**Hand-over after the visit: tote shuttle**

The customer makes small-parts racking and sells complete tote stores through regional dealers. They need a compact autonomous mast forklift: a rail-guided shuttle that runs along one aisle, reaches up to a shelf, and fetches or delivers a tote on either side. About 120 a year.

**Load**
- Totes 600 × 400 × 320 mm, up to 120 kg, the long side across the aisle.
- Shelves from 400 to 1,800 mm above the floor.
- A tote's near face is 680 mm from the aisle's centreline. It stands on two ledges with 320 mm clear between them and 150 mm free below it.

**Aisle (already built)**
- 1,350 mm clear width.
- Two 40 × 40 mm rails at 1,237 mm centres, tops 170 mm above the floor. Their gauge wanders by 2.5 mm each way. End stops at both ends.
- Four-pole 400 V conductor rail on the floor, 260 mm off centre, with 7.6 kW for each vehicle.
- Dry but dusty. Fenced, with a door switch.

**Vehicle**
- At most 2,100 mm long, to fit the parking bay, and 2,700 mm high from the floor.
- At most 450 kg, for the hoist that sets it on the rails.
- Travel at 3.5 m/s, reached at 1.3 m/s². Lift at 0.7 m/s, reached at 1.7 m/s².
- An emergency stop at each end, and no restart from inside the fence.
- Dealers' fitters service it with hand tools. They must reach the switchgear while it stands on its rails.

**Our side**
We build machines from plate, profile and small machined parts. The lathe takes 1 m between centres, and dedicated casting tools are ruled out at this volume.

# The design

**How low, how far out**

The shelves settle the layout before any motor does. To get under a tote at 400 mm, the deck has to sink well below that, with its guides and drives beneath it. So the bay between the ends has no floor. Two side beams with a U-shaped upper edge, 170 mm above the floor at their lowest, join the ends, and the load handler sinks into the U. The deck's top then works from 324 to 2,014 mm, a stroke of 1,690.

Sideways, the tote's far edge is 680 + 600 = 1,280 mm from the centreline, and its middle 980. I want the fork inside the side frames while it travels, clear of the racking, so it can be about 1,040 mm long. A single-stage fork pushed out that far would keep only some 210 mm between its last supports, and the outer pair would carry 1.18 × 740 / 210 = 4.2 kN. I use two stages. The middle stage moves 390 mm, and a pinion in it, rolling between a fixed rack and the deck's rack, doubles that to 781. The tip reaches 1,301 mm. The outer rollers in use are now 560 mm apart, and their pair takes 1.18 × 1,090 / 560 = 2.3 kN from the tote, or about 1.3 kN per roller with the telescope's own weight. Bending in the stage is 1.18 × 530 = 625 N m. Its two hollow beams, 46 high, see about 16 MPa.

The stage is one 6061 extrusion. Its four tracks are milled, since rollers with 0.4 mm of play need truer faces than a die gives, and are to be hard-anodised, which the model doesn't show yet. The deck is 270 wide, which leaves 25 mm to each ledge. From its top to the rack's teeth the telescope is 81 mm deep, against 150 free.

Two belts flank the deck and stand 5.6 mm above it. They run with it as it returns, take the tote over and centre it between guides 430 apart. At a friction of 0.25 the tote needs 295 N, and the conveyor drive gives 565. The fork's 400 W gearmotor gives 635 N at the stage. With about 14 kg of stage and 135 kg of deck and tote, that is 635 / (14 + 4 × 135) = 1.15 m/s² there and 2.3 at the deck.

**Four belts and two drives that climb**

Screws lose early. With 20 mm of lead, 0.7 m/s means 2,100 rpm, about twice the whirling speed of a 25 mm screw this long. Belts driven from the foot would need drives and cross shafts low in the ends, where the axles, travel drives and current collectors already are. So the drives ride on the carriage. An AT10 belt, 25 wide, hangs at each corner post. It runs inward over idlers, half round a drive pulley and out again. At each end one 1.5 kW gearmotor turns two pulleys against each other through a pair of spur gears.

The carriage comes to about 156 kg. Loaded, it needs 276 × (9.81 + 1.7) = 3.2 kN. The drives give 3.58 kN rated, at up to 0.8 m/s. With the fork out, the overhang is about 1.3 kN m, which puts 730 N more on each belt of that side: (677 + 730) × 11.5 / 9.81 = 1.65 kN when accelerating at 1.7 m/s². Twelve teeth in mesh bear 2.04 kN. The gear teeth then see 1.65 × 39.8 / 54 = 1.22 kN, about 74 MPa at the root in C45.

Eight polyamide rollers at each end straddle a guide post. If they had to take the whole overhang, each loaded one would see 1.3 / 2 / 0.282 / 2 = 1.2 kN. They sit on eccentric bushes, so the play is set by hand. The idlers on the belt's back are 80 across, because its cords bend backward no tighter. The upper ones therefore stand 18 mm above the end plates.

**Staying on dusty rails**

My estimate for the vehicle is 515 kg, so 635 loaded. At 1.3 m/s² that takes 826 N, plus about 90 for rolling. One driven axle would need a grip of 826 / 3,115 = 0.27, and more once braking unloads it. I don't trust that on dust, so both axles are driven, which halves the need to 0.13. Two 2 kW gearmotors at 8:1 give 980 N rated, up to 4 m/s.

Each axle is one ground bar, 31.75 across and 1,256 long, on which the gearmotor hangs. A wheel load of 2.1 kN with the fork out, 39 mm outside the bearing, and the gearmotor's weight tilt the bar by about 0.4 degrees at its bearings, and the push of the gearmotor's torque arm adds to that. Rigid bearings wouldn't stand that, so they are self-aligning flange units. The bar is too long for our lathe: its keyways are milled and its wheel seats ground.

Guide rollers bear on the rails' inner faces. The near two are rigid and steer. The far two sit on spring-steel leaves of roughly 67 N/mm, preset to 280 N, so 110 N is left where the gauge is 2.5 mm wide.

At the aisle's ends the speed is held to 1 m/s, which leaves 635 / 2 = 318 J for two buffers of 450 J each. They push low down while the mass sits high, so the far wheels want to lift. Steel hooks under the rails hold them. I allow 5 kN each: 5,000 × 35 / 1,462 = 120 MPa in the finger. Whether a stop with the load up stays under 5 kN has to be worked out from the buffers' curve.

**Plate, profile and covers**

At 120 a year, the frame is mostly laser-cut plate, folded sheet and sawn 40 mm grid profile joined by slot nuts. Milling is kept for pieces that need it, such as the gear cases, the belt anchors and the stage's tracks. The hoods are formed from ABS sheet. The housings under them are folded and welded steel. No piece of ours needs a casting tool.

Switchgear sits in the front hood and the travel amplifiers in the rear one. Cables between the ends run inside the side beams. The carriage is fed at 560 V DC through one 11 mm cable in a white hose, whose loop of radius 75 (6.8 diameters) hangs in a sheet trough. Both stop buttons go to a safety relay on two channels each. It brakes the axes, takes the torque off every drive and drops two contactors. The reset comes only from a station at the aisle's door. A 24 V buffer keeps the controls alive when the mains fails, so the axes stop on their motors before the brakes close.

**Putting it together**

Side plates, base members and posts come first, then guide posts, axles and wheels. The carriage is built on the bench and lowered over the guide posts before the top frame closes. The belts are threaded after the electrics are in, and before the housings and hoods go on: jack screws at their upper ends level the carriage, and those at the lower ends set the tension. Each hood comes off by two screws.

**Verdicts**

- Payload, both sides: to be tested. The drives and the stage have the strength. 1.3 kN on a roller bends its stud with 22 N m, which a well-tightened shoulder carries. If one worked loose, the thread of an M8 stud would see 22,000 / 26.5 = 830 MPa and the tote could fall, so the fork's rollers have M12 studs: 22,000 / 94 = 234 MPa. That would pulse in a thread, so the studs' grade must be fixed against fatigue. The tote's climb of 5.6 mm from the deck on to the belts has to be tried too.
- Shelves: met, 324 to 2,014 mm. At the top a 320 mm tote reaches 2,340 mm, under the arch's sensor leads at 2,363.
- Reach, ledge gap and depth: met, at 1,301, 270 and 81 mm.
- Aisle: met, 1,300 mm over the arch sensors, so 25 mm a side.
- Length and height: met, at 1,869 of 2,100 mm over the screw heads and 2,429 of 2,700 mm.
- Mass: missed. About 515 kg against 450, so the customer needs a larger hoist or I must thin the frame. Until then the carriage must be lifted on separately, which leaves the hoist 515 − 156 = 359 kg but means closing the top frame and threading the belts on site.
- Travel and lift: met by calculation, with 0.92 of 2.4 kN and 3.2 of 4.2 kN at the drives' peaks. Power: (0.92 × 3.5 + 3.2 × 0.7) / 0.85 + 0.24 = 6.7 of 7.6 kW, met.
- Gauge: the rollers keep contact, but where it is 2.5 mm narrow the leaves see (280 + 2.5 × 67) × 103 / 77 = 600 MPa, so a spring steel that bears this for life has to be chosen. Life in dust: to be tested, with filters for the hoods' vents, which the model lacks.
- Stops and restart: provided for, to be tested on the first vehicle. But 1.1 s from 4 m/s needs a grip of 4 / 1.1 / 9.81 = 0.37, which I don't trust on dust either, so a longer stop and the relay's delay for it must be worked out first.
- Switchgear on the rails: missed, as only the front's can be reached, with that end toward the aisle's door, where its hood comes off by two screws. The amplifiers at the rear need a way in from the aisle's other end. Is there a second door, with a switch? If not, they and their supply module must move to the front, where room for them has to be worked out. Service with hand tools: to be tested, as the wheels are pressed on.

I accept some awkward points. An axle comes out sideways, so the vehicle must leave the aisle for that. Lifting the carriage out means opening the top frame. One I can't accept yet: the drives are unguarded and rely on the fence. Their stopping time has to be checked against the walk in from the door, and guards added if it is too long. The slot nuts fit closely, there are many screw sizes, and the large plates' edges must be dressed by hand before coating.

To the buyer: the model that follows still has the full weight and the amplifiers at the rear. Unless you have a second door with a switch, we can't release it before the amplifiers are moved. The weight holds it up too, unless you get a larger hoist or agree to lift the carriage on by itself. Before release we must also settle the emergency stop, the guarding and the other points left open above.

design.py (build123d, millimetres) builds the pieces and their assembly, and ends with product, the parts list, where each made piece names the folder of its shop programs. Its other words: bodies: what moves as one, the first standing still; joins: how the copies of a body hold; joints: a tree, each at 0 in the pose drawn; stops: copies that meet at the end of a range; couples: gears, screws, belts and cables; cables: drawn only; order: each copy with the way it comes from, and how far; show: about six seconds of the product at work; stands: false if it is held, hung or bolted down; mounted: what a wall, door or bench holds; carries: the load of its use; yearly: how many are made in a year; spec: the ratings, loads, sizes and flows of such a product; drives: what moves each axis; tools: tool points with their payload. Part 1 of 5:

FILE: design.py
"""Rail-guided multi-level shuttle with a lift, a telescopic fork and a belt conveyor.

x runs along the aisle, y across it. Whatever belongs to one end is laid out for the rear end (+x), and turned half a turn for the front.
"""
import math
from collections import defaultdict
from contextlib import contextmanager

from build123d import *


X, Y, Z = Vector(1, 0, 0), Vector(0, 1, 0), Vector(0, 0, 1)
BOTH = (1, -1)
UP, DOWN = (Align.CENTER, Align.CENTER, Align.MIN), (Align.CENTER, Align.CENTER, Align.MAX)

# Stock
SHEET, GAUGE, LIGHT, PLATE, HEAVY, THICK, SLAB = 1.9, 3.04, 4.76, 6.35, 9.53, 12.7, 15.88
BAR_S, BAR_M, BAR_L, BAR_XL = 19.05, 25.4, 31.75, 38.1

# Metric screws
PITCH = {3: 0.5, 4: 0.7, 5: 0.8, 6: 1.0, 8: 1.25, 10: 1.5, 12: 1.75}
CORE = {3: 2.5, 4: 3.3, 5: 4.2, 6: 5.0, 8: 6.8, 10: 8.5}
CLEAR = {3: 3.4, 4: 4.5, 5: 5.5, 6: 6.6, 8: 9.0, 10: 11.0}
SINK = {5: 11.3, 8: 18.0}  # countersinks for ISO 10642
LENGTHS = (6, 8, 10, 12, 14, 16, 18, 20, 25, 30, 35, 40, 45, 50, 55, 60, 70, 110)
LEAD = 0.6  # lead-in of bores and seats
WASHERS = {"Heavy washer": (8.4, 21, 4), "Plain washer": (8.4, 16, 1.6), "Large washer": (6.4, 18, 1.6), "Axle washer": (CLEAR[10], 48, LIGHT), "Shaft washer": (5.3, 22, 2), "Lock washer M10": (10.7, 16.6, 2.5), "Lock washer M5": (5.4, 9, 1.8)}
HEAVY_WASHER, CLINCH_HOLE = WASHERS["Heavy washer"][2], 8.7
SETTING = 5  # how far a belt's idler or anchor moves in its slots, each way
KEYWAY = {4: (2.5, 1.8, 4), 5: (3, 2.3, 5), 6: (3.5, 2.8, 6), 8: (4, 3.3, 7), 10: (5, 3.3, 8)}  # DIN 6885: depth in the shaft and in the hub, height of the key

# Profiles with 8 mm grooves on a 40 mm grid
GRID, LIP, GROOVE_DEEP, CORE_TAP = 40, 4.5, 12.25, 24
GROOVE = [(-4, 1), (-4, -LIP), (-10, -LIP), (-10, -6.5), (-4.5, -GROOVE_DEEP), (4.5, -GROOVE_DEEP), (10, -6.5), (10, -LIP), (4, -LIP), (4, 1)]
PAIR = (-GRID / 2, GRID / 2)

# Frame
POST, POST_X, POST_Y = 80, 460, 529
FRAME_X, BAY_X = POST_X + POST / 2, POST_X - POST / 2
FRAME_Y, BAY_Y = POST_Y + POST / 2, POST_Y - POST / 2
POST_GROOVES = [POST_X + d for d in PAIR]
KEEL, FOOT, TOP = 20, 30, 2420
POST_TOP = TOP - GAUGE - HEAVY_WASHER  # below the bend of the top arch
POST_CORES = [(a, b) for a in PAIR for b in (-22, 22)]
MAST_X, BACK_X, CABINET_X = FRAME_X + GRID / 2, FRAME_X + GRID, FRAME_X + 2 * GRID
BASE_Z, BASE_TOP, BAR_Z, BAR_HALF = FOOT + GRID, FOOT + 2 * GRID, TOP - GRID / 2, 576
BASE_GROOVE = BASE_Z + GRID / 2
RAIL_Z, RAIL_X, RAIL_HALF = (720, 1110), BACK_X + GRID / 2, BAY_Y - PLATE
BAY_FLOOR, BAY_FLAT = 170, 150
BAY_R = BAY_X - BAY_FLAT
HORN, KEEL_X, NOSE_X, NOSE_Z, STRUT_Z = 712, 545, 790, (205, 285), 612
POST_ROWS = (85, 200, 315, 437, 637, 687)
SPACERS = [(x * s, z) for x, z in ((115, BAY_FLOOR - SHEET - BAR_M / 2), (362, 62)) for s in BOTH]
LINER_WRAP = 70
CABLE_WINDOW, CABLE_WINDOW_AT = (200, 65, 14), (235, 77.5)  # length, height, corner; in the inner plates
FOOT_PLATE_HOLES = [(y, BASE_GROOVE) for y in (-75, -25, 25, 75)] + [(y, z) for y in PAIR for z in (130, 170)]
HEAD_PLATE_HOLES = [(y, BAR_Z) for y in (-75, 75)] + [(y, z) for y in PAIR for z in (2315, 2355)]
ARCH_FOOT, ARCH_INNER_FOOT, ARCH_CROWN, ARCH_ROWS = 2224, 2300, 2396, (2245, 2325)
ARCH_PATH = [(-FRAME_Y - GAUGE / 2, ARCH_FOOT), (-FRAME_Y - GAUGE / 2, TOP - GAUGE / 2), (-BAY_Y, TOP - GAUGE / 2)]
TIE_FLOOR, GUSSET_HOLES, TIE_SCREWS = TOP + GAUGE, (-80, 80), (400, 440)
TIE_PATH = [(-22, TIE_FLOOR - 32), (-22, TIE_FLOOR + SHEET / 2), (22, TIE_FLOOR + SHEET / 2), (22, TIE_FLOOR - 32)]
SHELF_PATH = [(BACK_X + SHEET / 2, 500), (BACK_X + SHEET / 2, 565), (660, 565)]
SHELF_SCREW_Z, SHELF_SLOT, SHELF_SLOT_X, SHELF_SLOTS = 525, (64, 22, 11), 563, (-400, -300, -200, -100, 100, 200, 300, 400)

# Running gear
AXLE_X, AXLE_Z, WHEEL_D, WHEEL_W, WHEEL_Y, HUB_D, DISH = 648, 270, 200, 40, 598, 176, 10
SEAT_GRIP = 0.02  # bearing seats are N7, this much under the ring
CARRIER_HOLES = [(776, 262), (690, 378), (511, 310), (511, 200)]
SKIRT_SCREW_Z = 225
# Piloted flange bearings UCFC206-20, which align themselves as axle and side plates bend
PILOT, FLANGE, UNIT_H, UNIT_RING = (80, 8), (125, 9.5), 23, (44.6, -5.9, 32.2)  # diameter and length; the inner ring's diameter and its ends, from the flange's face
FLANGE_HOLES = [(50 * math.cos(math.radians(a)), 50 * math.sin(math.radians(a))) for a in (45, 135, 225, 315)]
RING_SCREW_Z, RING_SCREW_WAYS = UNIT_RING[2] - 5, [X.rotate(Axis.Z, a) for a in (-120, 120)]
HUB_Y, HUB_FLOOR, HUB_BORE, HUB_GRIP = FRAME_Y + 33, WHEEL_Y + WHEEL_W - DISH, 31.5, 0.04
GEARBOX_HALF, QUILL_HALF, SET_SCREW_Y, TRAVEL_MOTOR_RISE = 55, 78, 70, 108
AXLE_D, AXLE_HALF, AXLE_BORE = BAR_L, HUB_FLOOR, BAR_L + 0.03  # ground bar, h6; the bore of bearings and hollow shaft
AXLE_SEAT, AXLE_LEAD = (HUB_BORE + HUB_GRIP, HUB_FLOOR - HUB_Y + 0.5), 0.35
AXLE_STEPS = [AXLE_SEAT, (AXLE_D, 2 * (AXLE_HALF - AXLE_SEAT[1])), AXLE_SEAT]
AXLE_KEYS = {0: (AXLE_HALF, 10, 63), **{s: (AXLE_HALF + s * (HUB_Y + HUB_FLOOR) / 2, 10, 22) for s in BOTH}}  # middle, width, length
TORQUE_X, TORQUE_Z = AXLE_X - 40, 420  # 155 from the axle, so that the gearmotor's peak of 120 N m gives 770 N
TORQUE_BUSH, BUSH_SLEEVE, BUSH_GRIP = (40, 32), (10.1, 20, 36), 0.04  # outer sleeve: diameter, length; inner sleeve: bore, diameter, length
TORQUE_Y, TORQUE_SCREWS, BUSH_HOUSING_H = -GEARBOX_HALF - BUSH_SLEEVE[2] / 2, (-16, 16), 57.15
SIDE_ROLLER_X, SIDE_ROLLER_D, SIDE_BLOCK_Z, SIDE_BLOCK_HOLES = 565, 40, 172, (-16, 16)
SIDE_ROLLER_Y = FRAME_Y + BAR_S / 2
TRACK_TOP, TRACK_Y = AXLE_Z - WHEEL_D / 2, SIDE_ROLLER_Y + SIDE_ROLLER_D / 2 + 0.05
LEAF_W, LEAF_R, LEAF_KINK, LEAF_PRELOAD, LEAF_Z, LEAF_HOLES, PACKING_H = 50, 16, 3, 2.5, 274, (-14, 14), 36  # kink and preload in degrees
LEAF_Y, LEAF_KNEE, LEAF_FOOT = FRAME_Y - 2 * HEAVY - GAUGE / 2, LEAF_Z - PACKING_H / 2 - 16, SIDE_BLOCK_Z + GAUGE / 2
LEAF_PATH = [(LEAF_Y, LEAF_Z + PACKING_H / 2), (LEAF_Y, LEAF_KNEE), (LEAF_Y + (LEAF_KNEE - LEAF_FOOT) * math.tan(math.radians(LEAF_KINK)), LEAF_FOOT), (SIDE_ROLLER_Y + 13, LEAF_FOOT)]
SPRUNG_Y = TRACK_Y - SIDE_ROLLER_D / 2
BUFFERS = {"Travel buffer": (70, 70, 20), "Lift buffer": (40, 40, 16)}  # diameter, height, length of the M8 stud
TRAVEL_BUFFER_Y, HOOK_TOP, SILL = 528, TRACK_TOP - GRID - 1.5, 105  # the sill of the wheel's window in the side plate
HOOK_HOLES, BUFFER_FOOT = [(TRAVEL_BUFFER_Y + a, BASE_Z + b) for a in PAIR for b in PAIR], BACK_X + SLAB + LIGHT
TRAVEL = 700  # each way
CONDUCTOR_Y, CONDUCTOR_TOP, COPPER_TOP, POLES = -260, 14, 6, (-27, -9, 9, 27)  # each pole lies at the bottom of an insulating shroud

# Carriage, at the height at which it stands
LIFT_DOWN, LIFT_UP = 1260, 450  # to the buffers, which can give 26; the working stroke ends 10 before them
OUTER_X, INNER_X = 485, 445
GAP_X, END_HALF, END_TOP, CREST, END_SHOULDER = INNER_X + PLATE, 468, 1849, 1890, 1640
GAP, GAP_MID, ROLLER_FACE = OUTER_X - GAP_X, (OUTER_X + GAP_X) / 2, OUTER_X + HEAVY
ROLLER_D, ROLLER_W, ROLLER_NECK, BUSH_HEX, THROW = 50, 28, 1, (22, 4), 1  # each roller runs on a bush whose screw hole is THROW off its centre
BUSH_L = ROLLER_NECK + ROLLER_W + BUSH_HEX[1]
ROLLER_Y, ROLLER_PAIRS, ROLLER_RISE = GRID + ROLLER_D / 2 + 0.05, (1548, 1830), 33
BUSH_HOLES, ROLLER_PLATE_HOLES = [(ROLLER_Y, s * (ROLLER_RISE + THROW)) for s in BOTH], [(108, ROLLER_RISE), (95, 0), (108, -ROLLER_RISE)]
THRUST_X, THRUST_Z, TILT_PAD_Z = FRAME_X - ROLLER_D / 2 - 0.05, 1848, 1520
THRUST_BLOCK_Y = ROLLER_W / 2 + ROLLER_NECK + BAR_M / 2
THRUST_HOLES = [(THRUST_BLOCK_Y, THRUST_Z + d) for d in (-18, 18)]
# Each hoist belt is tensioned to 1500 N. It pulls 677 N under a centred rated load, and at most 1650 N with the fork out; its twelve teeth in mesh bear 2040 N.
# Its lower span, which loses up to 78% of the pull, keeps 210 N, and its upper span takes at most 2800 N of the 4250 N that its cords are rated for
BELT_X, BELT_W, BELT_T = 467.5, 25, 4.5  # AT10, with its teeth toward the post
BELT_PITCH, TOOTH_TIP, TOOTH_H, TOOTH_FLANK, ANCHOR_TEETH = 10, 5, 2.5, 25, 7  # AT10
TOOTHED_PLATE, STEP_X, STEP_DEEP = (50, ANCHOR_TEETH * BELT_PITCH, 15), 430, 11  # it slides on a step of the belt block
BLOCK_FACE = BAY_Y - GAUGE - BAR_L
BELT_BACK = BLOCK_FACE + STEP_DEEP - TOOTHED_PLATE[2] + TOOTH_H - BELT_T
IDLER_R, DRIVE_R, BACK_R, DRIVE_TEETH = 28.4, 36.4, 40, 25  # 20 and 25 teeth, to the belt's tooth tips; a smooth idler for the belt's back
DRIVE_PITCH_R = DRIVE_TEETH * BELT_PITCH / (2 * math.pi)
MODULE, HOIST_TEETH, HOIST_Z = 2, 54, 1530
HOIST_Y = MODULE * HOIST_TEETH / 2
# A belt comes down its post, runs inward to the drive pulley, goes half round it, runs outward again and on down the post: 337 teeth from anchor to anchor
OMEGA = [(BELT_BACK - BACK_R, 1824, BACK_R, -1), (HOIST_Y - DRIVE_R + IDLER_R, 1784, IDLER_R, 1), (HOIST_Y, HOIST_Z, DRIVE_R, 1),
         (HOIST_Y + DRIVE_R + BELT_T + BACK_R, 1717, BACK_R, -1), (BELT_BACK - BACK_R, 1668, BACK_R, -1)]  # y, z, radius, on the teeth or on the back
IDLERS = [wheel for wheel in OMEGA if wheel[1] != HOIST_Z]
SLEEVE_D, SPACER_D = 17, 15.875  # on which an idler turns; between the end plates
KEEPER_REACH = (DRIVE_R + BELT_T + 1.5 + SPACER_D / 2) * math.cos(math.radians(45))  # two spacers stand 1.5 under each drive pulley's belt, so that its teeth can't climb out
KEEPERS = [(s * HOIST_Y + k * KEEPER_REACH, HOIST_Z - KEEPER_REACH) for s in BOTH for k in BOTH]
END_BOLTS = [(s * y, z) for s in BOTH for y, z in ((226, 1828), (226, 1650), (365, 1520))]
CASE_BOLT_Y, CASE_DOWEL, DOWEL_FIT = 124, (8, 20), 0.02  # a dowel is this much tight in the gear case, and this much free in cover and end plate
CASE_BOLTS, CASE_DOWELS = [(s * CASE_BOLT_Y, HOIST_Z + d) for s in BOTH for d in (-40, 40)], [(s * CASE_BOLT_Y, HOIST_Z) for s in BOTH]
DOWEL_SLOT = (CASE_DOWEL[0] + 2, CASE_DOWEL[0] + 0.05)  # length, width; in cover and end plate, for the dowel beside the counter shaft
CASE_SIZE, CASE_LIP, BEARING_3206 = (272, 133.35, 53.975), 4, (30, 62, 23.8)
CASE_X = INNER_X - CASE_SIZE[2]
COVER_X, HOIST_PILOT, PILOT_FIT = CASE_X - THICK, 50, 0.02  # a centring bore is this much over its spigot
GEAR_W, GEAR_HUB, PULLEY_W, HOIST_END = 20, 2.4, 28, OUTER_X - 0.5
HOIST_BORE, CLIP_D, CLIP_GROOVE = 25, 23.9, 1.3  # DIN 471, 25 x 1.2
GEAR_CLOCK = 360 / HOIST_TEETH / 4  # a hoist gear's keyway is a quarter of a pitch off a tooth: two gears mesh with their keys facing, and their pulleys are in step
PULLEY_X = BELT_X - PULLEY_W / 2
GEAR_X = INNER_X - CASE_LIP - BEARING_3206[2] - GEAR_HUB - GEAR_W
HOIST_STEPS = [(HOIST_BORE - 0.02, HOIST_END - PULLEY_X), (BAR_XL, PULLEY_X - INNER_X + CASE_LIP), (BEARING_3206[0] + 0.01, BEARING_3206[2]), (HOIST_BORE - 0.02, GEAR_HUB + GEAR_W + 3.3)]
IDLE_STEPS, DRIVEN_STEPS = HOIST_STEPS, HOIST_STEPS + [(19.98, 70)]
HOIST_GROOVES = [HOIST_END - PULLEY_X - PULLEY_W - CLIP_GROOVE, HOIST_END - GEAR_X]
IDLE_KEYS = [(HOIST_END - BELT_X, 8, 25), (HOIST_END - GEAR_X - 11.5, 8, 20)]
DRIVEN_KEYS = IDLE_KEYS + [(HOIST_END - GEAR_X + 48, 6, 32)]
HOIST_FLANGE = [(a, b) for a in (-34, 34) for b in (-53, 53)]
LIFT_BUFFER_AT, STRIKER_L, STRIKER_FACES, STRIKER_HOLES = (421, 464), 60, {-1: 1630, 1: 1840}, (22, 48)  # holes from the striking face
STRIKER_SCREW_Y = END_HALF - 12
BLOCK_H, BLOCK_ROW, BLOCK_ENDS = 80, 27, (POST / 2 - 1 - 101.6, POST / 2 - 1)
BLOCK_Z = [STRIKER_FACES[s] + s * (stroke + BUFFERS["Lift buffer"][1] + BLOCK_H / 2) for s, stroke in ((-1, LIFT_DOWN), (1, LIFT_UP))]
CLAMP_HOLES = [(BELT_X - POST_X + a, b) for a in (-17, 17) for b in (-12.5, 12.5)]
BLOCK_SCREWS = [[(x, z + s * BLOCK_ROW) for x in POST_GROOVES for s in BOTH] for z in BLOCK_Z]
BLOCK_END_HOLES = [(LIFT_BUFFER_AT[0] - POST_X, LIFT_BUFFER_AT[1] - BLOCK_FACE), (0, (STEP_DEEP + BAR_L) / 2)]  # in both ends, so that one block suits every corner
JACK_AT, JACK_THREAD = (BELT_X - POST_X, STEP_DEEP - (TOOTHED_PLATE[2] - TOOTH_H) / 2), 20  # the jack screw, in the end of the toothed plate
BEAM_Y, BEAM_Z = 385, 1448
BEAM_TOP = BEAM_Z + GRID / 2
GUIDE_X, GUIDE_Z, GUIDE_HALF, GUIDE_STAND, GUIDE_BRACKET_Y, GUIDE_BRACKET_ROWS = 255, 1668, 605, 15, 390, (1715, 1825)
STRIP_X = GUIDE_X - GRID / 2 - GUIDE_STAND - LIGHT / 2
GUIDE_PATH = [(STRIP_X + 12, -GUIDE_HALF), (STRIP_X, 70 - GUIDE_HALF), (STRIP_X, GUIDE_HALF - 70), (STRIP_X + 12, GUIDE_HALF)]
STRIP_STANDS = [k * GUIDE_BRACKET_Y / 2 for k in range(-2, 3)]
MODULE_Y, MODULE_Z, MODULE_HOLES = 160, 1709, (-90, 90)
SENSOR_HOLES, GUIDE_SENSOR, HOME_SENSOR, CENTRE_SENSOR = (-16, 16), (385, 1705), (215, 190), (70, 1470)
ARCH_SENSOR_Y, ARCH_SENSOR_Z, ARM_SCREWS, STALKS = 632, 2404, (512, 546), {"Overhang sensor": 556, "Tote sensor": 473}
ARM_PATH = [(500, TOP + LIGHT / 2), (ARCH_SENSOR_Y - LIGHT / 2, TOP + LIGHT / 2), (ARCH_SENSOR_Y - LIGHT / 2, ARCH_SENSOR_Z - 15)]
SCALE_X, SCALE_D, SCALE_HEAD_HOLES, CREST_HOLES = 360, 12, (-20, 20), [(s * 68, 1860) for s in BOTH]
CREST_PATH = [(INNER_X - GAUGE / 2, 1845), (INNER_X - GAUGE / 2, CREST - GAUGE / 2), (SCALE_X - 24, CREST - GAUGE / 2)]
# Two sensors face a steel flag on the front of the carriage. Past the first, the lift must be under 0.45 m/s, and has 50 to stop in; the second ends its stroke
LIMIT_Y, LIMIT_X, LIMIT_TRIPS, LIMIT_GAP, LIMIT_SENSOR = 114, 420, (LIFT_UP - 50, LIFT_UP - 7), 2, (12, 60)
LIMIT_FLAG_W, LIMIT_FLAG_Z, LIMIT_FLAG_HOLES, LIMIT_SCREWS = 30, (1795, 1880), (1815, 1860), (-14, 14)
LIMIT_FACE, LIMIT_Z = INNER_X - PLATE - LIMIT_GAP, [LIMIT_FLAG_Z[1] + trip for trip in LIMIT_TRIPS]
LIMIT_PATH = [(BACK_X, TOP - GRID - LIGHT / 2), (LIMIT_X, TOP - GRID - LIGHT / 2), (LIMIT_X, LIMIT_Z[0] - 18)]
HOME_FLAG = (HOME_SENSOR[0], 1541)  # what the home sensor sees of the carriage
MODULE_T, SOCKETS_T = 19, 25

# Load handler
FORK_HALF, CHEEK_X, DECK_W, PULLEY_Y, PULLEY_Z, CONVEYOR_R, CONVEYOR_T = 520, 138, 270, 480, 1543, 33.5, 3
CHEEK_OUT = CHEEK_X + HEAVY
CONVEYOR_X = CHEEK_OUT + HEAVY_WASHER + GAP / 2
TIES = (-BEAM_Y - GRID / 2, -150, 150, BEAM_Y + GRID / 2)
TIE_TOP, TIE_HOLES, TIE_FEET, STOP_X = BEAM_TOP + BAR_S, (-10, 10), (-75, 75), -40
RACK_L, RACK_PITCH_LINE, RACK_HOLES = 860, BAR_S - MODULE, (-390, -150, 150, 390)
DOUBLER_TEETH, FORK_TEETH, BACKLASH = 24, 36, 0.25
DOUBLER_Z = TIE_TOP + RACK_PITCH_LINE + MODULE * DOUBLER_TEETH / 2
DECK_Z = DOUBLER_Z + MODULE * DOUBLER_TEETH / 2 + RACK_PITCH_LINE
STAGE_Z, STAGE_WALL, STAGE_FLOOR, STAGE_H, STAGE_GAP = 1512, 6, 8, 46, 4
STAGE_X = (60, CHEEK_X - STAGE_GAP)
CAM_D, CAM_W, CAM_NECK, CAM_STUD, CAMS, TRACK_PLAY, SIDE_PLAY = 30, (14, 22), 5.5, 12, (-450, -110, 110, 450), 0.4, 0.5  # widths: on the deck, on the cheeks
TRACK_STOCK = 1  # left by the extrusion on every face of a track, and milled off
FLAG_HOLES, FLAG_H = (-98.5, -87.5), 12.7
CAM_Z, TRACK_DEEP = STAGE_Z + STAGE_FLOOR + (CAM_D + TRACK_PLAY) / 2, [CAM_NECK + width + SIDE_PLAY - STAGE_GAP for width in CAM_W]
RIB_X, RIB_BOTTOM, RIB_SCREWS = STAGE_X[0] - STAGE_GAP - HEAVY / 2, 1522, (-480, -290, 0, 290, 480)
DRIVE_RACK_X = sum(STAGE_X) / 2
FORK_PINION_Z = STAGE_Z - RACK_PITCH_LINE - MODULE * FORK_TEETH / 2
FORK_FLANGE = [(a, b) for a in (-24, 24) for b in (-24, 24)]
DOUBLER_SLOT, DOUBLER_BLOCK_X, DOUBLER_BLOCK_HOLES = (21, 56), 10 + BAR_S / 2, (-16, 16)
FORK_STROKE = TIES[-1] - 14.5  # the stop sleeve meets the head of the stop screw
CONVEYOR_DRIVE, SNUB_R = (-250, 1430), 19
SNUBS = [(CONVEYOR_DRIVE[0] + d, PULLEY_Z - CONVEYOR_R - CONVEYOR_T - SNUB_R) for d in (-42, 42)]  # the first one sets the tension
BEARING_F6901 = (12, 24, 6, 26.5, 1.5)  # its flange is on the cheek's outside
SHAFT_FLOAT = 0.4  # between each flange and its cheek, in whose H7 bore the outer ring slides
CENTRING_BORE, CENTRING_SPIGOT, CENTRING_COLLAR = 18, (BEARING_F6901[1], 4.5), (40, 4)  # diameter and length: in the cheek's bearing bore, in the gearmotor's recess
DRIVER_W, DRIVER_SEAT = 30, CHEEK_OUT + SHAFT_FLOAT + BEARING_F6901[4]
CONVEYOR_COLLAR, CONVEYOR_STUB = DRIVER_SEAT - BEARING_F6901[2], CONVEYOR_X + DRIVER_W / 2 - DRIVER_SEAT - 0.5
CONVEYOR_STEPS = [(11.98, CONVEYOR_STUB), (12.01, BEARING_F6901[2]), (15.875, 2 * CONVEYOR_COLLAR), (12.01, BEARING_F6901[2]), (11.98, CONVEYOR_STUB)]
CONVEYOR_SHAFT_HALF = sum(length for _, length in CONVEYOR_STEPS) / 2
CONVEYOR_KEYS = [(CONVEYOR_SHAFT_HALF + s * CONVEYOR_X, 4, 20) for s in BOTH] + [(CONVEYOR_SHAFT_HALF - CHEEK_X + 35, 5, 25)]
BED_HALF, BED_TOP, BED_RIM, BED_GROOVE = 438, PULLEY_Z + CONVEYOR_R, 1.8, BELT_W + 1  # the rims guide the belt, and stay under its back
BED_Z, BED_SCREWS, BED_HOLES = BED_TOP - 15, range(-390, 391, 130), (-60, 60)

# Covers
LENGTH = 1865
HOOD_BACK, HOOD_FACE, HOOD_HALF, HOOD_Z, HOOD_WALL, HOOD_DRAFT = CABINET_X + 2, LENGTH / 2, 357, (593, 1380), 3.4, 3
HOOD_KINK, HOOD_LEAN, KINK_R, HOOD_EDGE, HOOD_CORNERS = 1100, 8, 100, 12, (32, 55)
WINDOW = [(152, 993, 12), (196, 945, 12), (276, 945, 22), (276, 1286, 22), (196, 1286, 12), (152, 1234, 12)]
VENTS = [(700 + 25 * k, 2 * (278 - 25.5 * k)) for k in range(7)]
VENT_W, NOTCH_X, NOTCH_Z, HOOD_SCREW = 8, 608, (1040, 1165), (603, 130)
LEAN = math.tan(math.radians(HOOD_LEAN))
LOUVRE_T, LOUVRE_HALF, LOUVRE_Z, SLAT, SLAT_HALF = 4, 342, (930, 1302), 33, 280
LOUVRE_X = HOOD_FACE - HOOD_WALL - LOUVRE_T / 2
LOUVRE_KINK = HOOD_KINK - (HOOD_FACE - LOUVRE_X) * math.tan(math.radians(HOOD_LEAN / 2))
LOUVRE_PATH = [(LOUVRE_X, LOUVRE_Z[0]), (LOUVRE_X, LOUVRE_KINK), (LOUVRE_X - (LOUVRE_Z[1] - LOUVRE_KINK) * LEAN, LOUVRE_Z[1])]
LOUVRE_R = KINK_R - HOOD_WALL - LOUVRE_T
FACE_SCREW_WAY, FACE_SCREW_Y = Vector(1, 0, LEAN).normalized(), 332
FACE_SCREWS = [Vector(HOOD_FACE - (z - HOOD_KINK) * LEAN, s * FACE_SCREW_Y, z) for s in BOTH for z in (1150, 1285)]
LOUVRE_RIB_Y, LOUVRE_RIB_H = 95, 20
BATTEN_Z, BATTEN_H = 680, 24
BATTEN_SCREWS = [Vector(HOOD_FACE, s * FACE_SCREW_Y, BATTEN_Z) for s in BOTH]
PANEL_X, SHOULDER_X, SHOULDER_Z, PANEL_Z, HOUSING_HALF, SKIRT_Z = 841, 778, 915, (328, 564), 574, 209
HOUSING_PATH = [(FRAME_X + 2, SHOULDER_Z), (SHOULDER_X, SHOULDER_Z), (PANEL_X, PANEL_Z[1]), (PANEL_X, PANEL_Z[0]), (NOSE_X + SHEET / 2, PANEL_Z[0]), (NOSE_X + SHEET / 2, SKIRT_Z)]
PANEL_HOLE, BUTTON_Z, BUTTONS, PLUG_Y = 22.3, 423, (-298, -251, -204), -470
SOCKET_AT, SOCKET_HOLES = (312, 432), [(a, b) for a in (-42, 42) for b in (-52, 52)]
SIGNS = {"Legend plate": ((32, 14), [(y, BUTTON_Z + 31) for y in BUTTONS]), "Type plate": ((88, 44), [(-524, 356)]), "Number plate": ((88, 88), [(524, 378)])}  # size and places
STAY_PATH = [(CABINET_X + GAUGE / 2, 400), (CABINET_X + GAUGE / 2, HOUSING_HALF - SHEET - GAUGE / 2), (630, HOUSING_HALF - SHEET - GAUGE / 2)]
STAY_Z, STAY_HOLES, STUD_X = RAIL_Z[0] + GRID / 2, (420, 460), 612
DRAFT = math.tan(math.radians(HOOD_DRAFT))
PROP_X, PROP_W, PROP_FOOT = CABINET_X - 3, 60, RAIL_Z[1] + GRID + LIGHT / 2
PROP_Z = HOOD_Z[1] + (HOOD_FACE - HOOD_SCREW[0]) * DRAFT - (HOOD_WALL + LIGHT / 2) * math.hypot(1, DRAFT)
PROP_PATH = [(BACK_X, PROP_FOOT), (PROP_X, PROP_FOOT), (PROP_X, PROP_Z + (HOOD_SCREW[0] - PROP_X) * DRAFT), (HOOD_SCREW[0] + 17, PROP_Z - 17 * DRAFT)]

# Electrics
HOSE_X, HOSE_D, CHANNEL_Y, PLUG_BOX_Y, PLUG_BOX_Z = 519, 20, 317, 520, 1420
CHANNEL_PATH = [(FRAME_X + 3, CHANNEL_Y - 27), (BACK_X - SHEET / 2, CHANNEL_Y - 27), (BACK_X - SHEET / 2, CHANNEL_Y + 27), (FRAME_X + 3, CHANNEL_Y + 27)]
CHANNEL_Z, CHANNEL_SCREWS = (135, 1697), [z + GRID / 2 for z in RAIL_Z]
TROUGH_Y, TROUGH_TOP = RAIL_HALF - 2, 930
GUARD_PATH = [(POST_GROOVES[1] - 14, BAY_Y - SHEET / 2), (FRAME_X + 2, BAY_Y - SHEET / 2), (FRAME_X + 2, CHANNEL_Y + 21)]
GUARD_Z, GUARD_TABS, GUARD_SCREWS = (150, 900), ((470, 665), (775, 900)), (495, 640, 840)
GLAND_D, GLAND_L = 28, 24
LOOP_Z, LOOP_R = 780, 75  # the hose hangs in a loop that moves half as far as the carriage; its radius is 6.8 times the cable in it
LOOP_TOP = LOOP_Z + LIFT_UP / 2 + LOOP_R
HOSE_CLIP_AT, HOSE_CLIP_HOLES = (CHANNEL_Y + 2 * LOOP_R, RAIL_Z[1] + GRID / 2), (30,)  # holds the loop's fixed leg
BOW_D, BOW_WALL, BOW_R, BOW_Z, BOW_LEGS = 25.4, 1.6, 64, 1841, (66, 170)  # the tube that carries the hose over the carriage's end
BOW_X, BOW_CLAMP_Z, BOW_CLAMP_HOLES = HOSE_X - 2 * BOW_R, (1706, 1827), (-26, 26)
LEDGE_PATH = [(BAY_Y - LIGHT / 2, PLUG_BOX_Z - 95), (BAY_Y - LIGHT / 2, PLUG_BOX_Z - LIGHT / 2), (560, PLUG_BOX_Z - LIGHT / 2)]
LEDGE_SCREWS, PLUG_BOX_X, PLUG_BOX_HOLES = (PLUG_BOX_Z - 75, PLUG_BOX_Z - 35), 535, [(a, 0) for a in (-22, 22)]
MOUNT_HALF, MOUNT_Z = 335, (660, 1340)
MOUNT_SCREWS = [(y, z) for y in (-310, 310) for z in (RAIL_Z[0] - GRID / 2, RAIL_Z[1] + GRID / 2)]
DIN_Z, DIN_HALF, DIN_HOLES, DIN_H = (810, 1010), 290, (-280, 280), 7.5
DIN_DEVICES = {  # row, middle, width, height, depth
    "Terminal row": (0, (210, -125), 110, 60, 50), "DC fuses": (0, 136, 36, 80, 65), "Breaker": (0, 90, 54, 90, 75), "Contactor": (0, (35, -20), 45, 80, 95), "Supply 24 V": (0, -210, 60, 125, 125),
    "End bracket": (0, (-65, -245), 10, 46, 36),
    "Controller": (1, 150, 200, 110, 95), "Safety relay": (1, -10, 45, 100, 115), "Network switch": (1, -100, 45, 110, 90), "Buffer 24 V": (1, -217, 126, 124, 120)}
BOARD_SIZE, BOARD_AT, BOARD_HOLES, BOARD_STAND = (120, 80, 1.6), (-150, 1250), [(a, b) for a in (-55, 55) for b in (-35, 35)], 10
BOARD_TERMINALS, TERMINAL_ROW = (-44, -22, 0, 22, 44), -27  # supply, rear, carriage, control, safety
AMPLIFIER_Y, AMPLIFIER_Z = 175, sum(RAIL_Z) / 2
AMPLIFIER_HOLES = [(a, b * (RAIL_Z[1] - GRID / 2 - AMPLIFIER_Z)) for a in (-110, 110) for b in BOTH]
FEED_AT, FEED_HOLES = (-195, RAIL_Z[1] + GRID / 2), (-90, 90)
RESISTOR_Y, RESISTOR_HOLES, COLLECTOR_HOLES, LASER_Y, LINK_Y, OPTIC_HOLES = 240, (-172, 172), (-178, 178), -432, -10, (-40, 40)
FAN_Y, FAN_RISE, FAN_HOLES = 230, 95, (-40, 40)
BOX_X, BOX_HOLES, DUCT_X, DUCT_HOLES = -360, (-68, 68), 55, (-260, 260)
LANE_RISE, LANE_SCREW_Y = 10, 408  # cables cross each end of a base member
LANES = {-1: ((440, 12), (454, 12), (468, 12)), 1: ((432, 12), (446, 8), (458, 6), (469, 6))}  # y and diameter, on the near and the far side
LUG_T, LUG_L, LUG_BARREL = 1, 24, 5.6
EARTH_ON_PLATE, EARTH_ON_RAIL, EARTH_ON_POST, EARTH_ON_HOUSING, EARTH_ON_BEAM = (310, 850), (352, RAIL_Z[0] + GRID / 2), (-GRID / 2, (458, 486)), (816, -150), -255


# Drawing aids
def rounded(points, radius=0):
    """A face within these corners; a third number is that corner's radius."""
    corners = [Vector(p[0], p[1]) for p in points]
    edges, ends = [], []
    for k, here in enumerate(corners):
        r = points[k][2] if len(points[k]) > 2 else radius
        back, on = (corners[k - 1] - here).normalized(), (corners[(k + 1) % len(corners)] - here).normalized()
        half = math.acos(max(-1, min(1, back.dot(on)))) / 2
        reach = r / math.tan(half) if half < 1.57 else 0
        ends.append((here + back * reach, here + on * reach))
        if reach:
            edges.append(Edge.make_three_point_arc(ends[-1][0], here + (back + on).normalized() * (r / math.sin(half) - r), ends[-1][1]))
    edges += [Edge.make_line(a[1], b[0]) for a, b in zip(ends, ends[1:] + ends[:1]) if (a[1] - b[0]).length > 1e-6]
    face = Face(Wire(edges))
    return face if face.normal_at().Z > 0 else -face


def mirrored(half):
    """The corners of a symmetric outline from those of its right half."""
    return list(half) + [(-p[0], *p[1:]) for p in reversed(half)]


def flipped(points, s):
    return [(s * p[0], *p[1:]) for p in points]


def oblong(x0, x1, y0, y1, radius=0):
    return rounded([(x0, y0), (x1, y0), (x1, y1), (x0, y1)], radius)


def opening(x, y, length, height, radius):
    return oblong(x - length / 2, x + length / 2, y - height / 2, y + height / 2, radius)


def beside(path, offset, radius):
    """The corners of a line that runs `offset` to the left of a path whose bends have this radius."""
    ways = [(Vector(b) - Vector(a)).normalized() for a, b in zip(path, path[1:])]
    corners = []
    for p, a, b in zip(path, ways[:1] + ways, ways + ways[-1:]):
        q = Vector(p) + Z.cross(a + b) * (offset / (1 + a.dot(b)))
        turn = a.cross(b).Z
        corners.append((q.X, q.Y, radius - math.copysign(1, turn) * offset if abs(turn) > 1e-9 else 0))
    return corners


def folded(path, t, radius, y0, y1):
    """Sheet of thickness t, bent along a path in (x, z) with this inside radius, from y0 to y1."""
    section = rounded(beside(path, t / 2, radius + t / 2) + beside(path, -t / 2, radius + t / 2)[::-1])
    extrude(Plane.XZ.offset(-y0) * section, amount=y1 - y0, dir=Y)


def punch(faces, plane, start, depth, mode=Mode.SUBTRACT):
    """Cuts flat shapes through the piece, from `start` along the plane's normal."""
    extrude([plane.offset(start) * f for f in faces], amount=depth, dir=plane.z_dir, mode=mode)


def circles(points, d):
    with Locations(*points):
        Circle(d / 2, mode=Mode.SUBTRACT)


def setting_slots(points, turn=90):
    """For M8 screws by which a belt is tensioned; upright, unless turned."""
    with Locations(*points):
        SlotCenterToCenter(2 * SETTING, CLEAR[8], rotation=turn, mode=Mode.SUBTRACT)


def drill(points, along, d, depth):
    with Locations(*[Plane(p, z_dir=along) for p in points]):
        Cylinder(d / 2, depth, align=UP, mode=Mode.SUBTRACT)


def tap(points, along, d, depth):
    """Blind tapped holes, drilled two pitches deeper than the thread."""
    drill(points, along, d, depth)
    drill(points, along, CORE[d], depth + 2 * PITCH[d])


def countersink(points, along, d, depth):
    drill(points, along, CLEAR[d], depth)
    with Locations(*[Plane(p, z_dir=along) for p in points]):
        Cone(SINK[d] / 2, CLEAR[d] / 2, (SINK[d] - CLEAR[d]) / 2, align=UP, mode=Mode.SUBTRACT)


def lead_in(points, along, d):
    with Locations(*[Plane(p, z_dir=along) for p in points]):
        Cone(d / 2 + LEAD, d / 2 - LEAD, 2 * LEAD, align=UP, mode=Mode.SUBTRACT)


def block(x0, x1, y0, y1, z0, z1, radius=0, mode=Mode.ADD):
    extrude(Plane.XY.offset(z0) * oblong(x0, x1, y0, y1, radius), amount=z1 - z0, dir=Z, mode=mode)


def boss(start, along, d, length):
    with Locations(Plane(start, z_dir=along)):
        Cylinder(d / 2, length, align=UP)


def turned(outline, mode=Mode.ADD):
    """A body of revolution about z from corners (radius, z)."""
    revolve(Plane.XZ * rounded(outline), Axis.Z, mode=mode)


def shaft_outline(steps, lead=0.5):
    """The corners (radius, z) of a shaft of (diameter, length) steps, with a lead-in at each end."""
    corners, z = [], 0
    for d, length in steps:
        corners += [(d / 2, z), (d / 2, z + length)]
        z += length
    first, last = corners[0][0], corners[-1][0]
    return [(first - lead, 0), (first, lead), *corners[1:-1], (last, z - lead), (last - lead, z)]


def diameter_at(steps, z):
    for d, length in steps:
        if (z := z - length) <= 0:
            return d


def key_floor(steps, z, width):
    return round(diameter_at(steps, z), 1) / 2 - KEYWAY[width][0]


def shaft(steps, keys, lead=0.5):
    outline = shaft_outline(steps, lead)
    turned([(0, 0), *outline, (0, outline[-1][1])])
    for z, width, length in keys:
        punch([oblong(-width / 2, width / 2, z - length / 2, z + length / 2, width / 2)], Plane.YZ, key_floor(steps, z, width), 10)


def hub_keyway(bore, width, z0, z1, turn=0):
    punch([Rot(0, 0, turn) * oblong(0, bore / 2 + KEYWAY[width][1], -width / 2, width / 2)], Plane.XY, z0, z1 - z0)


def gear_face(teeth):
    """An involute spur gear of 20 degrees, with a tooth on +x."""
    pitch = MODULE * teeth / 2
    base, root, tip = pitch * math.cos(math.radians(20)), pitch - 1.25 * MODULE, pitch + MODULE
    involute = lambda r: math.tan(a := math.acos(min(1, base / r))) - a
    half = lambda r: (math.pi * MODULE / 2 - BACKLASH) / (2 * pitch) + involute(pitch) - involute(r)
    polar = lambda r, a: Vector(r * math.cos(a), r * math.sin(a))
    start, step, edges = max(base, root), 2 * math.pi / teeth, []
    for k in range(teeth):
        for s in BOTH:
            edges.append(Edge.make_three_point_arc(*[polar(r, k * step + s * half(r)) for r in (start, pitch, tip)]))
            if start > root:
                edges.append(Edge.make_line(*[polar(r, k * step + s * half(start)) for r in (root, start)]))
        edges.append(Edge.make_line(polar(tip, k * step - half(tip)), polar(tip, k * step + half(tip))))
        edges.append(Edge.make_line(polar(root, k * step + half(start)), polar(root, (k + 1) * step - half(start))))
    return Face(Wire(edges))


def belt_runs(wheels, t, offset):
    """The straight runs (start, end, heading) from each wheel (x, y, radius, side) to the next, `offset` to the right of the belt's middle; side is 1 for a wheel on its left."""
    circle = [(Vector(x, y), side * (r + t / 2) + offset) for x, y, r, side in wheels]
    runs = []
    for (a, ra), (b, rb) in zip(circle, circle[1:]):
        way = (b - a).normalized().rotate(Axis.Z, -math.degrees(math.asin((rb - ra) / (b - a).length)))
        runs.append((a + way.cross(Z) * ra, b + way.cross(Z) * rb, way))
    return runs


def belt_face(wheels, t):
    """A closed belt, taken anticlockwise."""
    def line(offset):
        runs = belt_runs(wheels + wheels[:1], t, offset)
        return Wire([e for (p, q, way), after in zip(runs, runs[1:] + runs[:1]) for e in (Edge.make_line(p, q), Edge.make_tangent_arc(q, way, after[0]))])
    return Face(line(t / 2)) - Face(line(-t / 2))


def open_belt_face(wheels, t):
    """A belt that comes down on to the first wheel, and goes on down from the last."""
    edges, ends = [], []
    for offset in (t / 2, -t / 2):
        first, last = (Vector(x - side * (r + t / 2) - offset, y) for x, y, r, side in (wheels[0], wheels[-1]))
        runs = belt_runs(wheels, t, offset)
        edges += [Edge.make_line(p, q) for p, q, _ in runs]
        edges += [Edge.make_tangent_arc(q, way, to) for (_, q, way), to in zip([(None, first, -Y)] + runs, [run[0] for run in runs] + [last])]
        ends.append((first, last))
    return Face(Wire(edges + [Edge.make_line(a, b) for a, b in zip(*ends)]))


def profile_section(w, h):
    """A grooved profile of 40 x 40, 80 x 40, or 80 x 80 with its +x face closed."""
    cells = PAIR if w > GRID else (0,)
    with BuildSketch() as section:
        RectangleRounded(w, h, 4)
        for turn in (0, 180):
            add([Rot(0, 0, turn) * Pos(u, h / 2) * rounded(GROOVE) for u in cells], mode=Mode.SUBTRACT)
            if h == GRID:
                add(Rot(0, 0, turn + 90) * Pos(0, w / 2) * rounded(GROOVE), mode=Mode.SUBTRACT)
        circles([(a * (w / 2 - 5.3), b * (h / 2 - 5.3)) for a in BOTH for b in BOTH], 6)
        if h == GRID:
            circles([(u, 0) for u in cells], CORE[8])
        if h == GRID < w:
            add(rounded(mirrored([(7.5, -17.5), (7.5, -12), (13.5, -5.5), (13.5, 5.5), (7.5, 12), (7.5, 17.5)])), mode=Mode.SUBTRACT)
        if h > GRID:
            add([Rot(0, 0, 90) * Pos(u, w / 2) * rounded(GROOVE) for u in cells], mode=Mode.SUBTRACT)
            half = [(30, 8), (37, 8), (37, 25), (13, 25), (7, 31), (7, 37), (-7, 37), (-7, 31), (-13, 25), (-25, 25), (-25, 14), (-32, 7), (-37, 7)]
            add(rounded(half + [(x, -y) for x, y in reversed(half)]), mode=Mode.SUBTRACT)
            with Locations(*POST_CORES):
                Circle(5.5)
            circles(POST_CORES, CORE[6])
    return section.sketch


def tapped_cores(cells, half):
    for s in BOTH:
        drill([(u, 0, s * half) for u in cells], -s * Z, 8, CORE_TAP)


# Frame
def make_side_plate():
    with BuildPart() as plate:
        with BuildSketch():
            add(rounded(mirrored([(KEEL_X, KEEL, 20), (NOSE_X, NOSE_Z[0], 5), (NOSE_X, NOSE_Z[1], 5), (FRAME_X, STRUT_Z, 20), (FRAME_X, HORN, 5), (BAY_X, HORN, 5), (BAY_X, BAY_FLOOR, BAY_R)])))
            add(oblong(-95, 95, 45, 138, 14), mode=Mode.SUBTRACT)
            for s in BOTH:
                for window in ([(135, 45), (335, 45), (335, 152), (135, 112)], [(504, 345), (585, 450), (504, 560)], [(608, 430), (522, 322), (522, SILL), (610, SILL), (762, 222), (762, 262)]):
                    add(rounded(flipped(window, s), 8), mode=Mode.SUBTRACT)
                add(oblong(s * 440, s * 480, 102, 184, 5), mode=Mode.SUBTRACT)
                circles(flipped([(x, z) for x in POST_GROOVES for z in POST_ROWS] + CARRIER_HOLES + [(MAST_X, BASE_Z + d) for d in PAIR], s), CLEAR[8])
                circles([(s * 372, 220), (s * 395, 49), (s * 395, 83)], 14)
                circles([(s * 118, z) for z in (71, 121)], 6)
            circles(SPACERS, CLEAR[8])
        extrude(amount=PLATE / 2, both=True)
    return plate.part


def make_inner_plate():
    with BuildPart() as plate:
        with BuildSketch():
            add(rounded(mirrored([(FRAME_X - 1, KEEL, 10), (FRAME_X - 1, 455, 5), (BAY_X, 455, 5), (BAY_X, BAY_FLOOR, BAY_R)])))
            add([opening(k * CABLE_WINDOW_AT[0], CABLE_WINDOW_AT[1], *CABLE_WINDOW) for k in (-1, 0, 1)], mode=Mode.SUBTRACT)
            circles(SPACERS + [(s * x, POST_ROWS[0]) for s in BOTH for x in POST_GROOVES] + [(s * x, z) for s in BOTH for x, z in BLOCK_SCREWS[0]], CLEAR[8])
        extrude(amount=GAUGE / 2, both=True)
    return plate.part

def make_chassis_spacer():
    # Inside the side beam
    with BuildPart() as spacer:
        Box(BAR_M, BAR_M, POST)
        for s in BOTH:
            tap([(0, 0, s * POST / 2)], -s * Z, 8, 18)
        drill([(0, BAR_M / 2, 0)], -Y, 6, BAR_M)
    return spacer.part


LINER_R = BAY_R
LINER_CORNER = BAY_FLAT + (LINER_R + SHEET / 2) * math.tan(math.radians(LINER_WRAP / 2))
LINER_LEG = LINER_CORNER - BAY_FLAT + 15
LINER_PATH = mirrored([(LINER_CORNER, BAY_FLOOR - SHEET / 2), (LINER_CORNER + LINER_LEG * math.cos(math.radians(LINER_WRAP)), BAY_FLOOR - SHEET / 2 + LINER_LEG * math.sin(math.radians(LINER_WRAP)))])
LINER_PATH = LINER_PATH[2:] + LINER_PATH[:2]


def make_bay_liner():
    with BuildPart() as liner:
        folded(LINER_PATH, SHEET, LINER_R, 0.5 - POST / 2, POST / 2 - 0.5)
        punch([oblong(x - 32, x + 32, -20, 20, 8) for x in (-48, 48)], Plane.XY, BAY_FLOOR - 5, 10)
        drill([(x, 0, BAY_FLOOR) for x, _ in SPACERS[:2]], -Z, CLEAR[6], SHEET)
    return liner.part


def make_corner_post():
    with BuildPart() as post:
        extrude(profile_section(POST, POST), amount=POST_TOP - FOOT)
        drill([(POST / 2, 0, BAR_Z - FOOT)], -X, 8, 12)
        drill([(a, b, POST_TOP - FOOT) for a, b in POST_CORES], -Z, 6, 16)
    return post.part


def make_guide_post():
    with BuildPart() as post:
        extrude(profile_section(2 * GRID, GRID), amount=TOP - GRID - BASE_TOP)
    return post.part


def make_base_member():
    with BuildPart() as member:
        extrude(profile_section(2 * GRID, GRID), amount=FRAME_Y, both=True)
        tapped_cores(PAIR, FRAME_Y)
    return member.part


def make_cross_rail():
    with BuildPart() as rail:
        extrude(profile_section(2 * GRID, GRID), amount=RAIL_HALF, both=True)
        tapped_cores(PAIR, RAIL_HALF)
        drill([(d, GRID / 2, -d) for d in PAIR], -Y, CLEAR[8], GRID)
    return rail.part


def make_rail_link():
    with BuildPart() as link:
        with BuildSketch():
            add(oblong(POST_GROOVES[1] - 16, CABINET_X, -GRID, GRID, 5))
            circles([(x, d) for x in (POST_GROOVES[1], RAIL_X) for d in PAIR], CLEAR[8])
        extrude(amount=PLATE / 2, both=True)
    return link.part


def make_top_bar():
    with BuildPart() as bar:
        extrude(profile_section(GRID, GRID), amount=BAR_HALF, both=True)
        drill([(0, GRID / 2, s * POST_Y) for s in BOTH], -Y, CLEAR[8], GRID)
    return bar.part


def make_foot_plate():
    with BuildPart() as plate:
        with BuildSketch():
            add(rounded(mirrored([(95, BASE_Z), (95, BASE_TOP), (38, BASE_TOP + 10), (38, 186)]), 5))
            circles(FOOT_PLATE_HOLES, CLEAR[8])
        extrude(amount=LIGHT / 2, both=True)
    return plate.part


def make_head_plate():
    with BuildPart() as plate:
        with BuildSketch():
            add(rounded(mirrored([(38, 2295), (38, TOP - 55), (95, TOP - GRID), (95, TOP)]), 5))
            circles(HEAD_PLATE_HOLES, CLEAR[8])
        extrude(amount=LIGHT / 2, both=True)
    return plate.part


def make_top_arch():
    """An angle over two posts; its x is the vehicle's y."""
    with BuildPart() as arch:
        folded(ARCH_PATH, GAUGE, GAUGE, -FRAME_X, FRAME_X)
        punch([rounded(mirrored([(BAY_X, ARCH_FOOT - 1), (338, ARCH_CROWN - 4, 295)]))], Plane.YZ, ARCH_PATH[0][0] - 5, 10)
        punch([oblong(-POST_Y - 9, -POST_Y + 9, s * 330, s * 370, 9) for s in BOTH], Plane.XY, TOP - 5, 10)
        for y, d in ((117, 9), (208, 6), (283, 6)):
            drill([(-POST_Y, s * y, TOP) for s in BOTH], -Z, d, GAUGE)
        drill([(-FRAME_Y, s * x, z) for s in BOTH for x in POST_GROOVES for z in ARCH_ROWS], -X, CLEAR[8], GAUGE)
        drill([(-y, 0, TOP) for y in ARM_SCREWS], -Z, CLEAR[5], GAUGE)
        drill([(b - POST_Y, s * POST_X + a, TOP) for s in BOTH for a, b in POST_CORES], -Z, CLEAR[6], GAUGE)
    return arch.part


def make_sensor_arm():
    """Holds a sensor out toward the racking; its x is the vehicle's y."""
    with BuildPart() as arm:
        folded(ARM_PATH, LIGHT, LIGHT + 1, -24, 24)
        drill([(y, 0, TOP) for y in ARM_SCREWS], Z, CLEAR[5], LIGHT)
        drill([(ARCH_SENSOR_Y, d, ARCH_SENSOR_Z) for d in SENSOR_HOLES], -X, 4, LIGHT)
    return arm.part


def make_inner_arch():
    # A plate of its own, since a channel this deep would hit the brake's punch
    with BuildPart() as arch:
        with BuildSketch():
            add(oblong(-FRAME_X, FRAME_X, ARCH_INNER_FOOT, TOP, 3))
            add(rounded(mirrored([(BAY_X, ARCH_INNER_FOOT - 1), (335, ARCH_CROWN - 4, 260)])), mode=Mode.SUBTRACT)
            circles([(s * x, z) for s in BOTH for x, z in BLOCK_SCREWS[1]], CLEAR[8])
        extrude(amount=GAUGE / 2, both=True)
    return arch.part


def make_centre_tie():
    """Its y is the vehicle's -x; it steadies the scale's upper end, and lets it grow."""
    with BuildPart() as tie:
        folded(TIE_PATH, SHEET, SHEET, 3 - FRAME_X, FRAME_X - 3)
        block(-16, 16, -BACK_X, BACK_X, TIE_FLOOR, TIE_FLOOR + SHEET, 4)
        drill([(0, s * MAST_X, TIE_FLOOR) for s in BOTH], Z, CLEAR[8], SHEET)
        drill([(0, s * x, TIE_FLOOR) for s in BOTH for x in TIE_SCREWS], Z, CLEAR[5], SHEET)
        drill([(0, SCALE_X, TIE_FLOOR)], Z, SCALE_D + 0.6, SHEET)
    return tie.part


def make_tie_gusset():
    """Lies on a top bar, and reaches under the centre tie."""
    with BuildPart() as gusset:
        with BuildSketch():
            add(rounded(mirrored([(17, TIE_SCREWS[0] - 12), (17, FRAME_X - 1), (GUSSET_HOLES[1] + 25, FRAME_X - 1), (GUSSET_HOLES[1] + 25, BACK_X)]), 4))
            circles([(y, MAST_X) for y in (0, *GUSSET_HOLES)], CLEAR[8])
            circles([(0, x) for x in TIE_SCREWS], CLEAR[5])
        extrude(amount=GAUGE / 2, both=True)
    return gusset.part


def make_cable_shelf():
    with BuildPart() as shelf:
        folded(SHELF_PATH, SHEET, SHEET, -460, 460)
        punch([opening(SHELF_SLOT_X, y, SHELF_SLOT[1], SHELF_SLOT[0], SHELF_SLOT[2]) for y in SHELF_SLOTS], Plane.XY, SHELF_PATH[1][1] - 5, 10)
        drill([(BACK_X, y, SHELF_SCREW_Z) for y in (*PAIR, CHANNEL_Y + 2 * GRID)], X, CLEAR[8], SHEET)
    return shelf.part


# Running gear
def make_wheel_carrier():
    with BuildPart() as carrier:
        with BuildSketch():
            notch = [(SIDE_ROLLER_X + a, z, 3) for a, z in ((-11, 180), (-11, 191), (11, 191), (11, 180))]  # room for the sprung roller's nut
            add(rounded([(FRAME_X + 1, 180, 4), *notch, (757, 180, 4), (NOSE_X, NOSE_Z[0], 4), (NOSE_X, NOSE_Z[1], 4), (692, 395, 4), (FRAME_X + 1, 395, 4)]))
            circles([(AXLE_X, AXLE_Z)], PILOT[0] + 0.3)
            circles([(AXLE_X + a, AXLE_Z + b) for a, b in FLANGE_HOLES], 10)
            circles(CARRIER_HOLES + [(SIDE_ROLLER_X + d, LEAF_Z) for d in LEAF_HOLES], 8)
            circles([(SIDE_ROLLER_X + d, SIDE_BLOCK_Z + 30) for d in SIDE_BLOCK_HOLES], 6)
            add(oblong(530, 580, 305, 365, 12), mode=Mode.SUBTRACT)
        extrude(amount=HEAVY / 2, both=True)
        tap([(NOSE_X, SKIRT_SCREW_Z, 0)], -X, 5, 12)
    return carrier.part


def make_axle():
    # One ground bar from wheel to wheel, on which the gearmotor rides
    with BuildPart() as axle:
        shaft(AXLE_STEPS, AXLE_KEYS.values(), AXLE_LEAD)
        for z, way in ((0, Z), (2 * AXLE_HALF, -Z)):
            tap([(0, 0, z)], way, 10, 24)
    return axle.part


HUB_RECESS = HUB_Y - WHEEL_Y  # clears the bearing's inner ring
HUB_OUTSIDE = [(HUB_D / 2 - 1, 0), (HUB_D / 2, 1), (HUB_D / 2, WHEEL_W - 1), (HUB_D / 2 - 1, WHEEL_W)]
HUB_INSIDE = [(30, 0), (26, HUB_RECESS), (HUB_BORE / 2 + LEAD, HUB_RECESS), (HUB_BORE / 2, HUB_RECESS + LEAD), (HUB_BORE / 2, WHEEL_W - DISH - 0.5), (HUB_BORE / 2 + 0.5, WHEEL_W - DISH), (66, WHEEL_W - DISH), (76, WHEEL_W)]


def make_wheel_hub():
    with BuildPart() as hub:
        turned(HUB_OUTSIDE + HUB_INSIDE[::-1])
        hub_keyway(HUB_BORE, AXLE_KEYS[1][1], 0, WHEEL_W)
    return hub.part


def make_axle_washer():
    bore, outside, t = WASHERS["Axle washer"]
    with BuildPart() as washer:
        with BuildSketch():
            Circle(outside / 2)
            circles([(0, 0)], bore)
            with PolarLocations(15, 6):
                Circle(3, mode=Mode.SUBTRACT)
        extrude(amount=t)
    return washer.part


def make_torque_arm():
    # Lies on the guide post and carries the bush housing; its x is the vehicle's y
    half = [(TORQUE_Y - 19, 30), (TORQUE_Y + 23, 30), (36, 18)]
    with BuildPart() as arm:
        with BuildSketch():
            add(rounded(half + [(y, -z) for y, z in reversed(half)], 4))
            circles([(d, 0) for d in PAIR], CLEAR[8])
        extrude(amount=HEAVY / 2, both=True)
        countersink([(TORQUE_Y, d, -HEAVY / 2) for d in TORQUE_SCREWS], Z, 8, HEAVY)  # flush, since the guide rollers pass here
    return arm.part


def make_bush_housing():
    # Holds the torque bush over its whole length; its z is the vehicle's y
    foot, bore = BACK_X + HEAVY - TORQUE_X, TORQUE_BUSH[0] - BUSH_GRIP
    with BuildPart() as housing:
        block(foot, BUSH_HOUSING_H / 2, -BUSH_HOUSING_H / 2, BUSH_HOUSING_H / 2, -BAR_L, 0)
        drill([(0, 0, 0)], -Z, bore, BAR_L)
        lead_in([(0, 0, 0)], -Z, bore)
        tap([(foot, d, -BAR_L / 2) for d in TORQUE_SCREWS], X, 8, 19)
    return housing.part


def make_roller_block():
    # Carries a side roller of the near side, whose rail guides the vehicle
    with BuildPart() as holder:
        Box(50.8, BAR_S, 42, align=UP)
        tap([(0, 0, 0)], Z, 8, 17)
        drill([(d, BAR_S / 2, 30) for d in SIDE_BLOCK_HOLES], -Y, CLEAR[6], BAR_S)
    return holder.part


def make_roller_leaf():
    # Presses a side roller on the far rail with about 280 N, and follows 3 mm of gauge each way; its x is the vehicle's y
    with BuildPart() as leaf:
        folded(LEAF_PATH, GAUGE, LEAF_R, -LEAF_W / 2, LEAF_W / 2)
        drill([(LEAF_Y - GAUGE / 2, d, LEAF_Z) for d in LEAF_HOLES], X, CLEAR[8], GAUGE)
        drill([(SPRUNG_Y, 0, SIDE_BLOCK_Z)], Z, CLEAR[8], GAUGE)
    return leaf.part


def make_leaf_packing():
    # Between a leaf and its wheel carrier
    with BuildPart() as packing:
        with BuildSketch():
            RectangleRounded(LEAF_W, PACKING_H, 3)
            circles([(d, 0) for d in LEAF_HOLES], CLEAR[8])
        extrude(amount=HEAVY / 2, both=True)
    return packing.part


def make_rail_hook():
    # Its finger reaches under the rail, so that a wheel can't lift. It lies on the side plate's sill, which takes the 5 kN of a buffer stop (120 MPa in the finger) and leaves 1 kN to each screw
    inner, outer = TRAVEL_BUFFER_Y - 35, TRAVEL_BUFFER_Y + 36
    with BuildPart() as hook:
        with BuildSketch():
            add(rounded([(inner, 34), (outer, 34), (outer, SILL), (622, SILL), (622, HOOK_TOP), (inner, HOOK_TOP)], 3))
            circles(HOOK_HOLES, CLEAR[8])
            circles([(TRAVEL_BUFFER_Y, BASE_GROOVE)], 8)
        extrude(amount=SLAB / 2, both=True)
    return hook.part


def make_buffer_seat():
    # Between a rail hook and its travel buffer, round the heads of the hook's upper screws
    with BuildPart() as seat:
        with BuildSketch():
            Circle(BUFFERS["Travel buffer"][0] / 2)
            circles([(0, 0)], CLEAR[8])
            add([oblong(s * 12, s * 50, -8, 8, 8) for s in BOTH], mode=Mode.SUBTRACT)
        extrude(amount=LIGHT / 2, both=True)
    return seat.part


# Carriage
def end_plate_face(lower_half, windows):
    upper_half = [(END_HALF, END_SHOULDER, 4), (END_HALF, END_TOP, 4), (176, END_TOP, 20), (112, CREST, 20)]
    with BuildSketch() as face:
        add(rounded(mirrored(lower_half + upper_half), 8))
        for s in BOTH:
            add([oblong(s * y0, s * y1, z0, z1, 10) for y0, y1, z0, z1 in windows], mode=Mode.SUBTRACT)
            add(rounded(flipped([(345, 1592), (240, 1592), (200, 1552), (325, 1552)], s), 8), mode=Mode.SUBTRACT)
        add(opening(0, THRUST_Z, ROLLER_W + 12, ROLLER_D + 8, 5), mode=Mode.SUBTRACT)
    return face.sketch


UPPER_WINDOWS = [(130, 212, 1735, 1805), (240, 428, 1735, 1805)]
IDLER_HOLES = [(s * y, z) for s in BOTH for y, z, *_ in IDLERS]
BOW_HOLES = [(CHANNEL_Y + d, z) for d in BOW_CLAMP_HOLES for z in BOW_CLAMP_Z]
STRIKER_SCREWS = [(s * STRIKER_SCREW_Y, z - way * d) for s in BOTH for way, z in STRIKER_FACES.items() for d in STRIKER_HOLES]


def at_roller_pairs(holes):
    return [(s * y, z + d) for s in BOTH for z in ROLLER_PAIRS for y, d in holes]
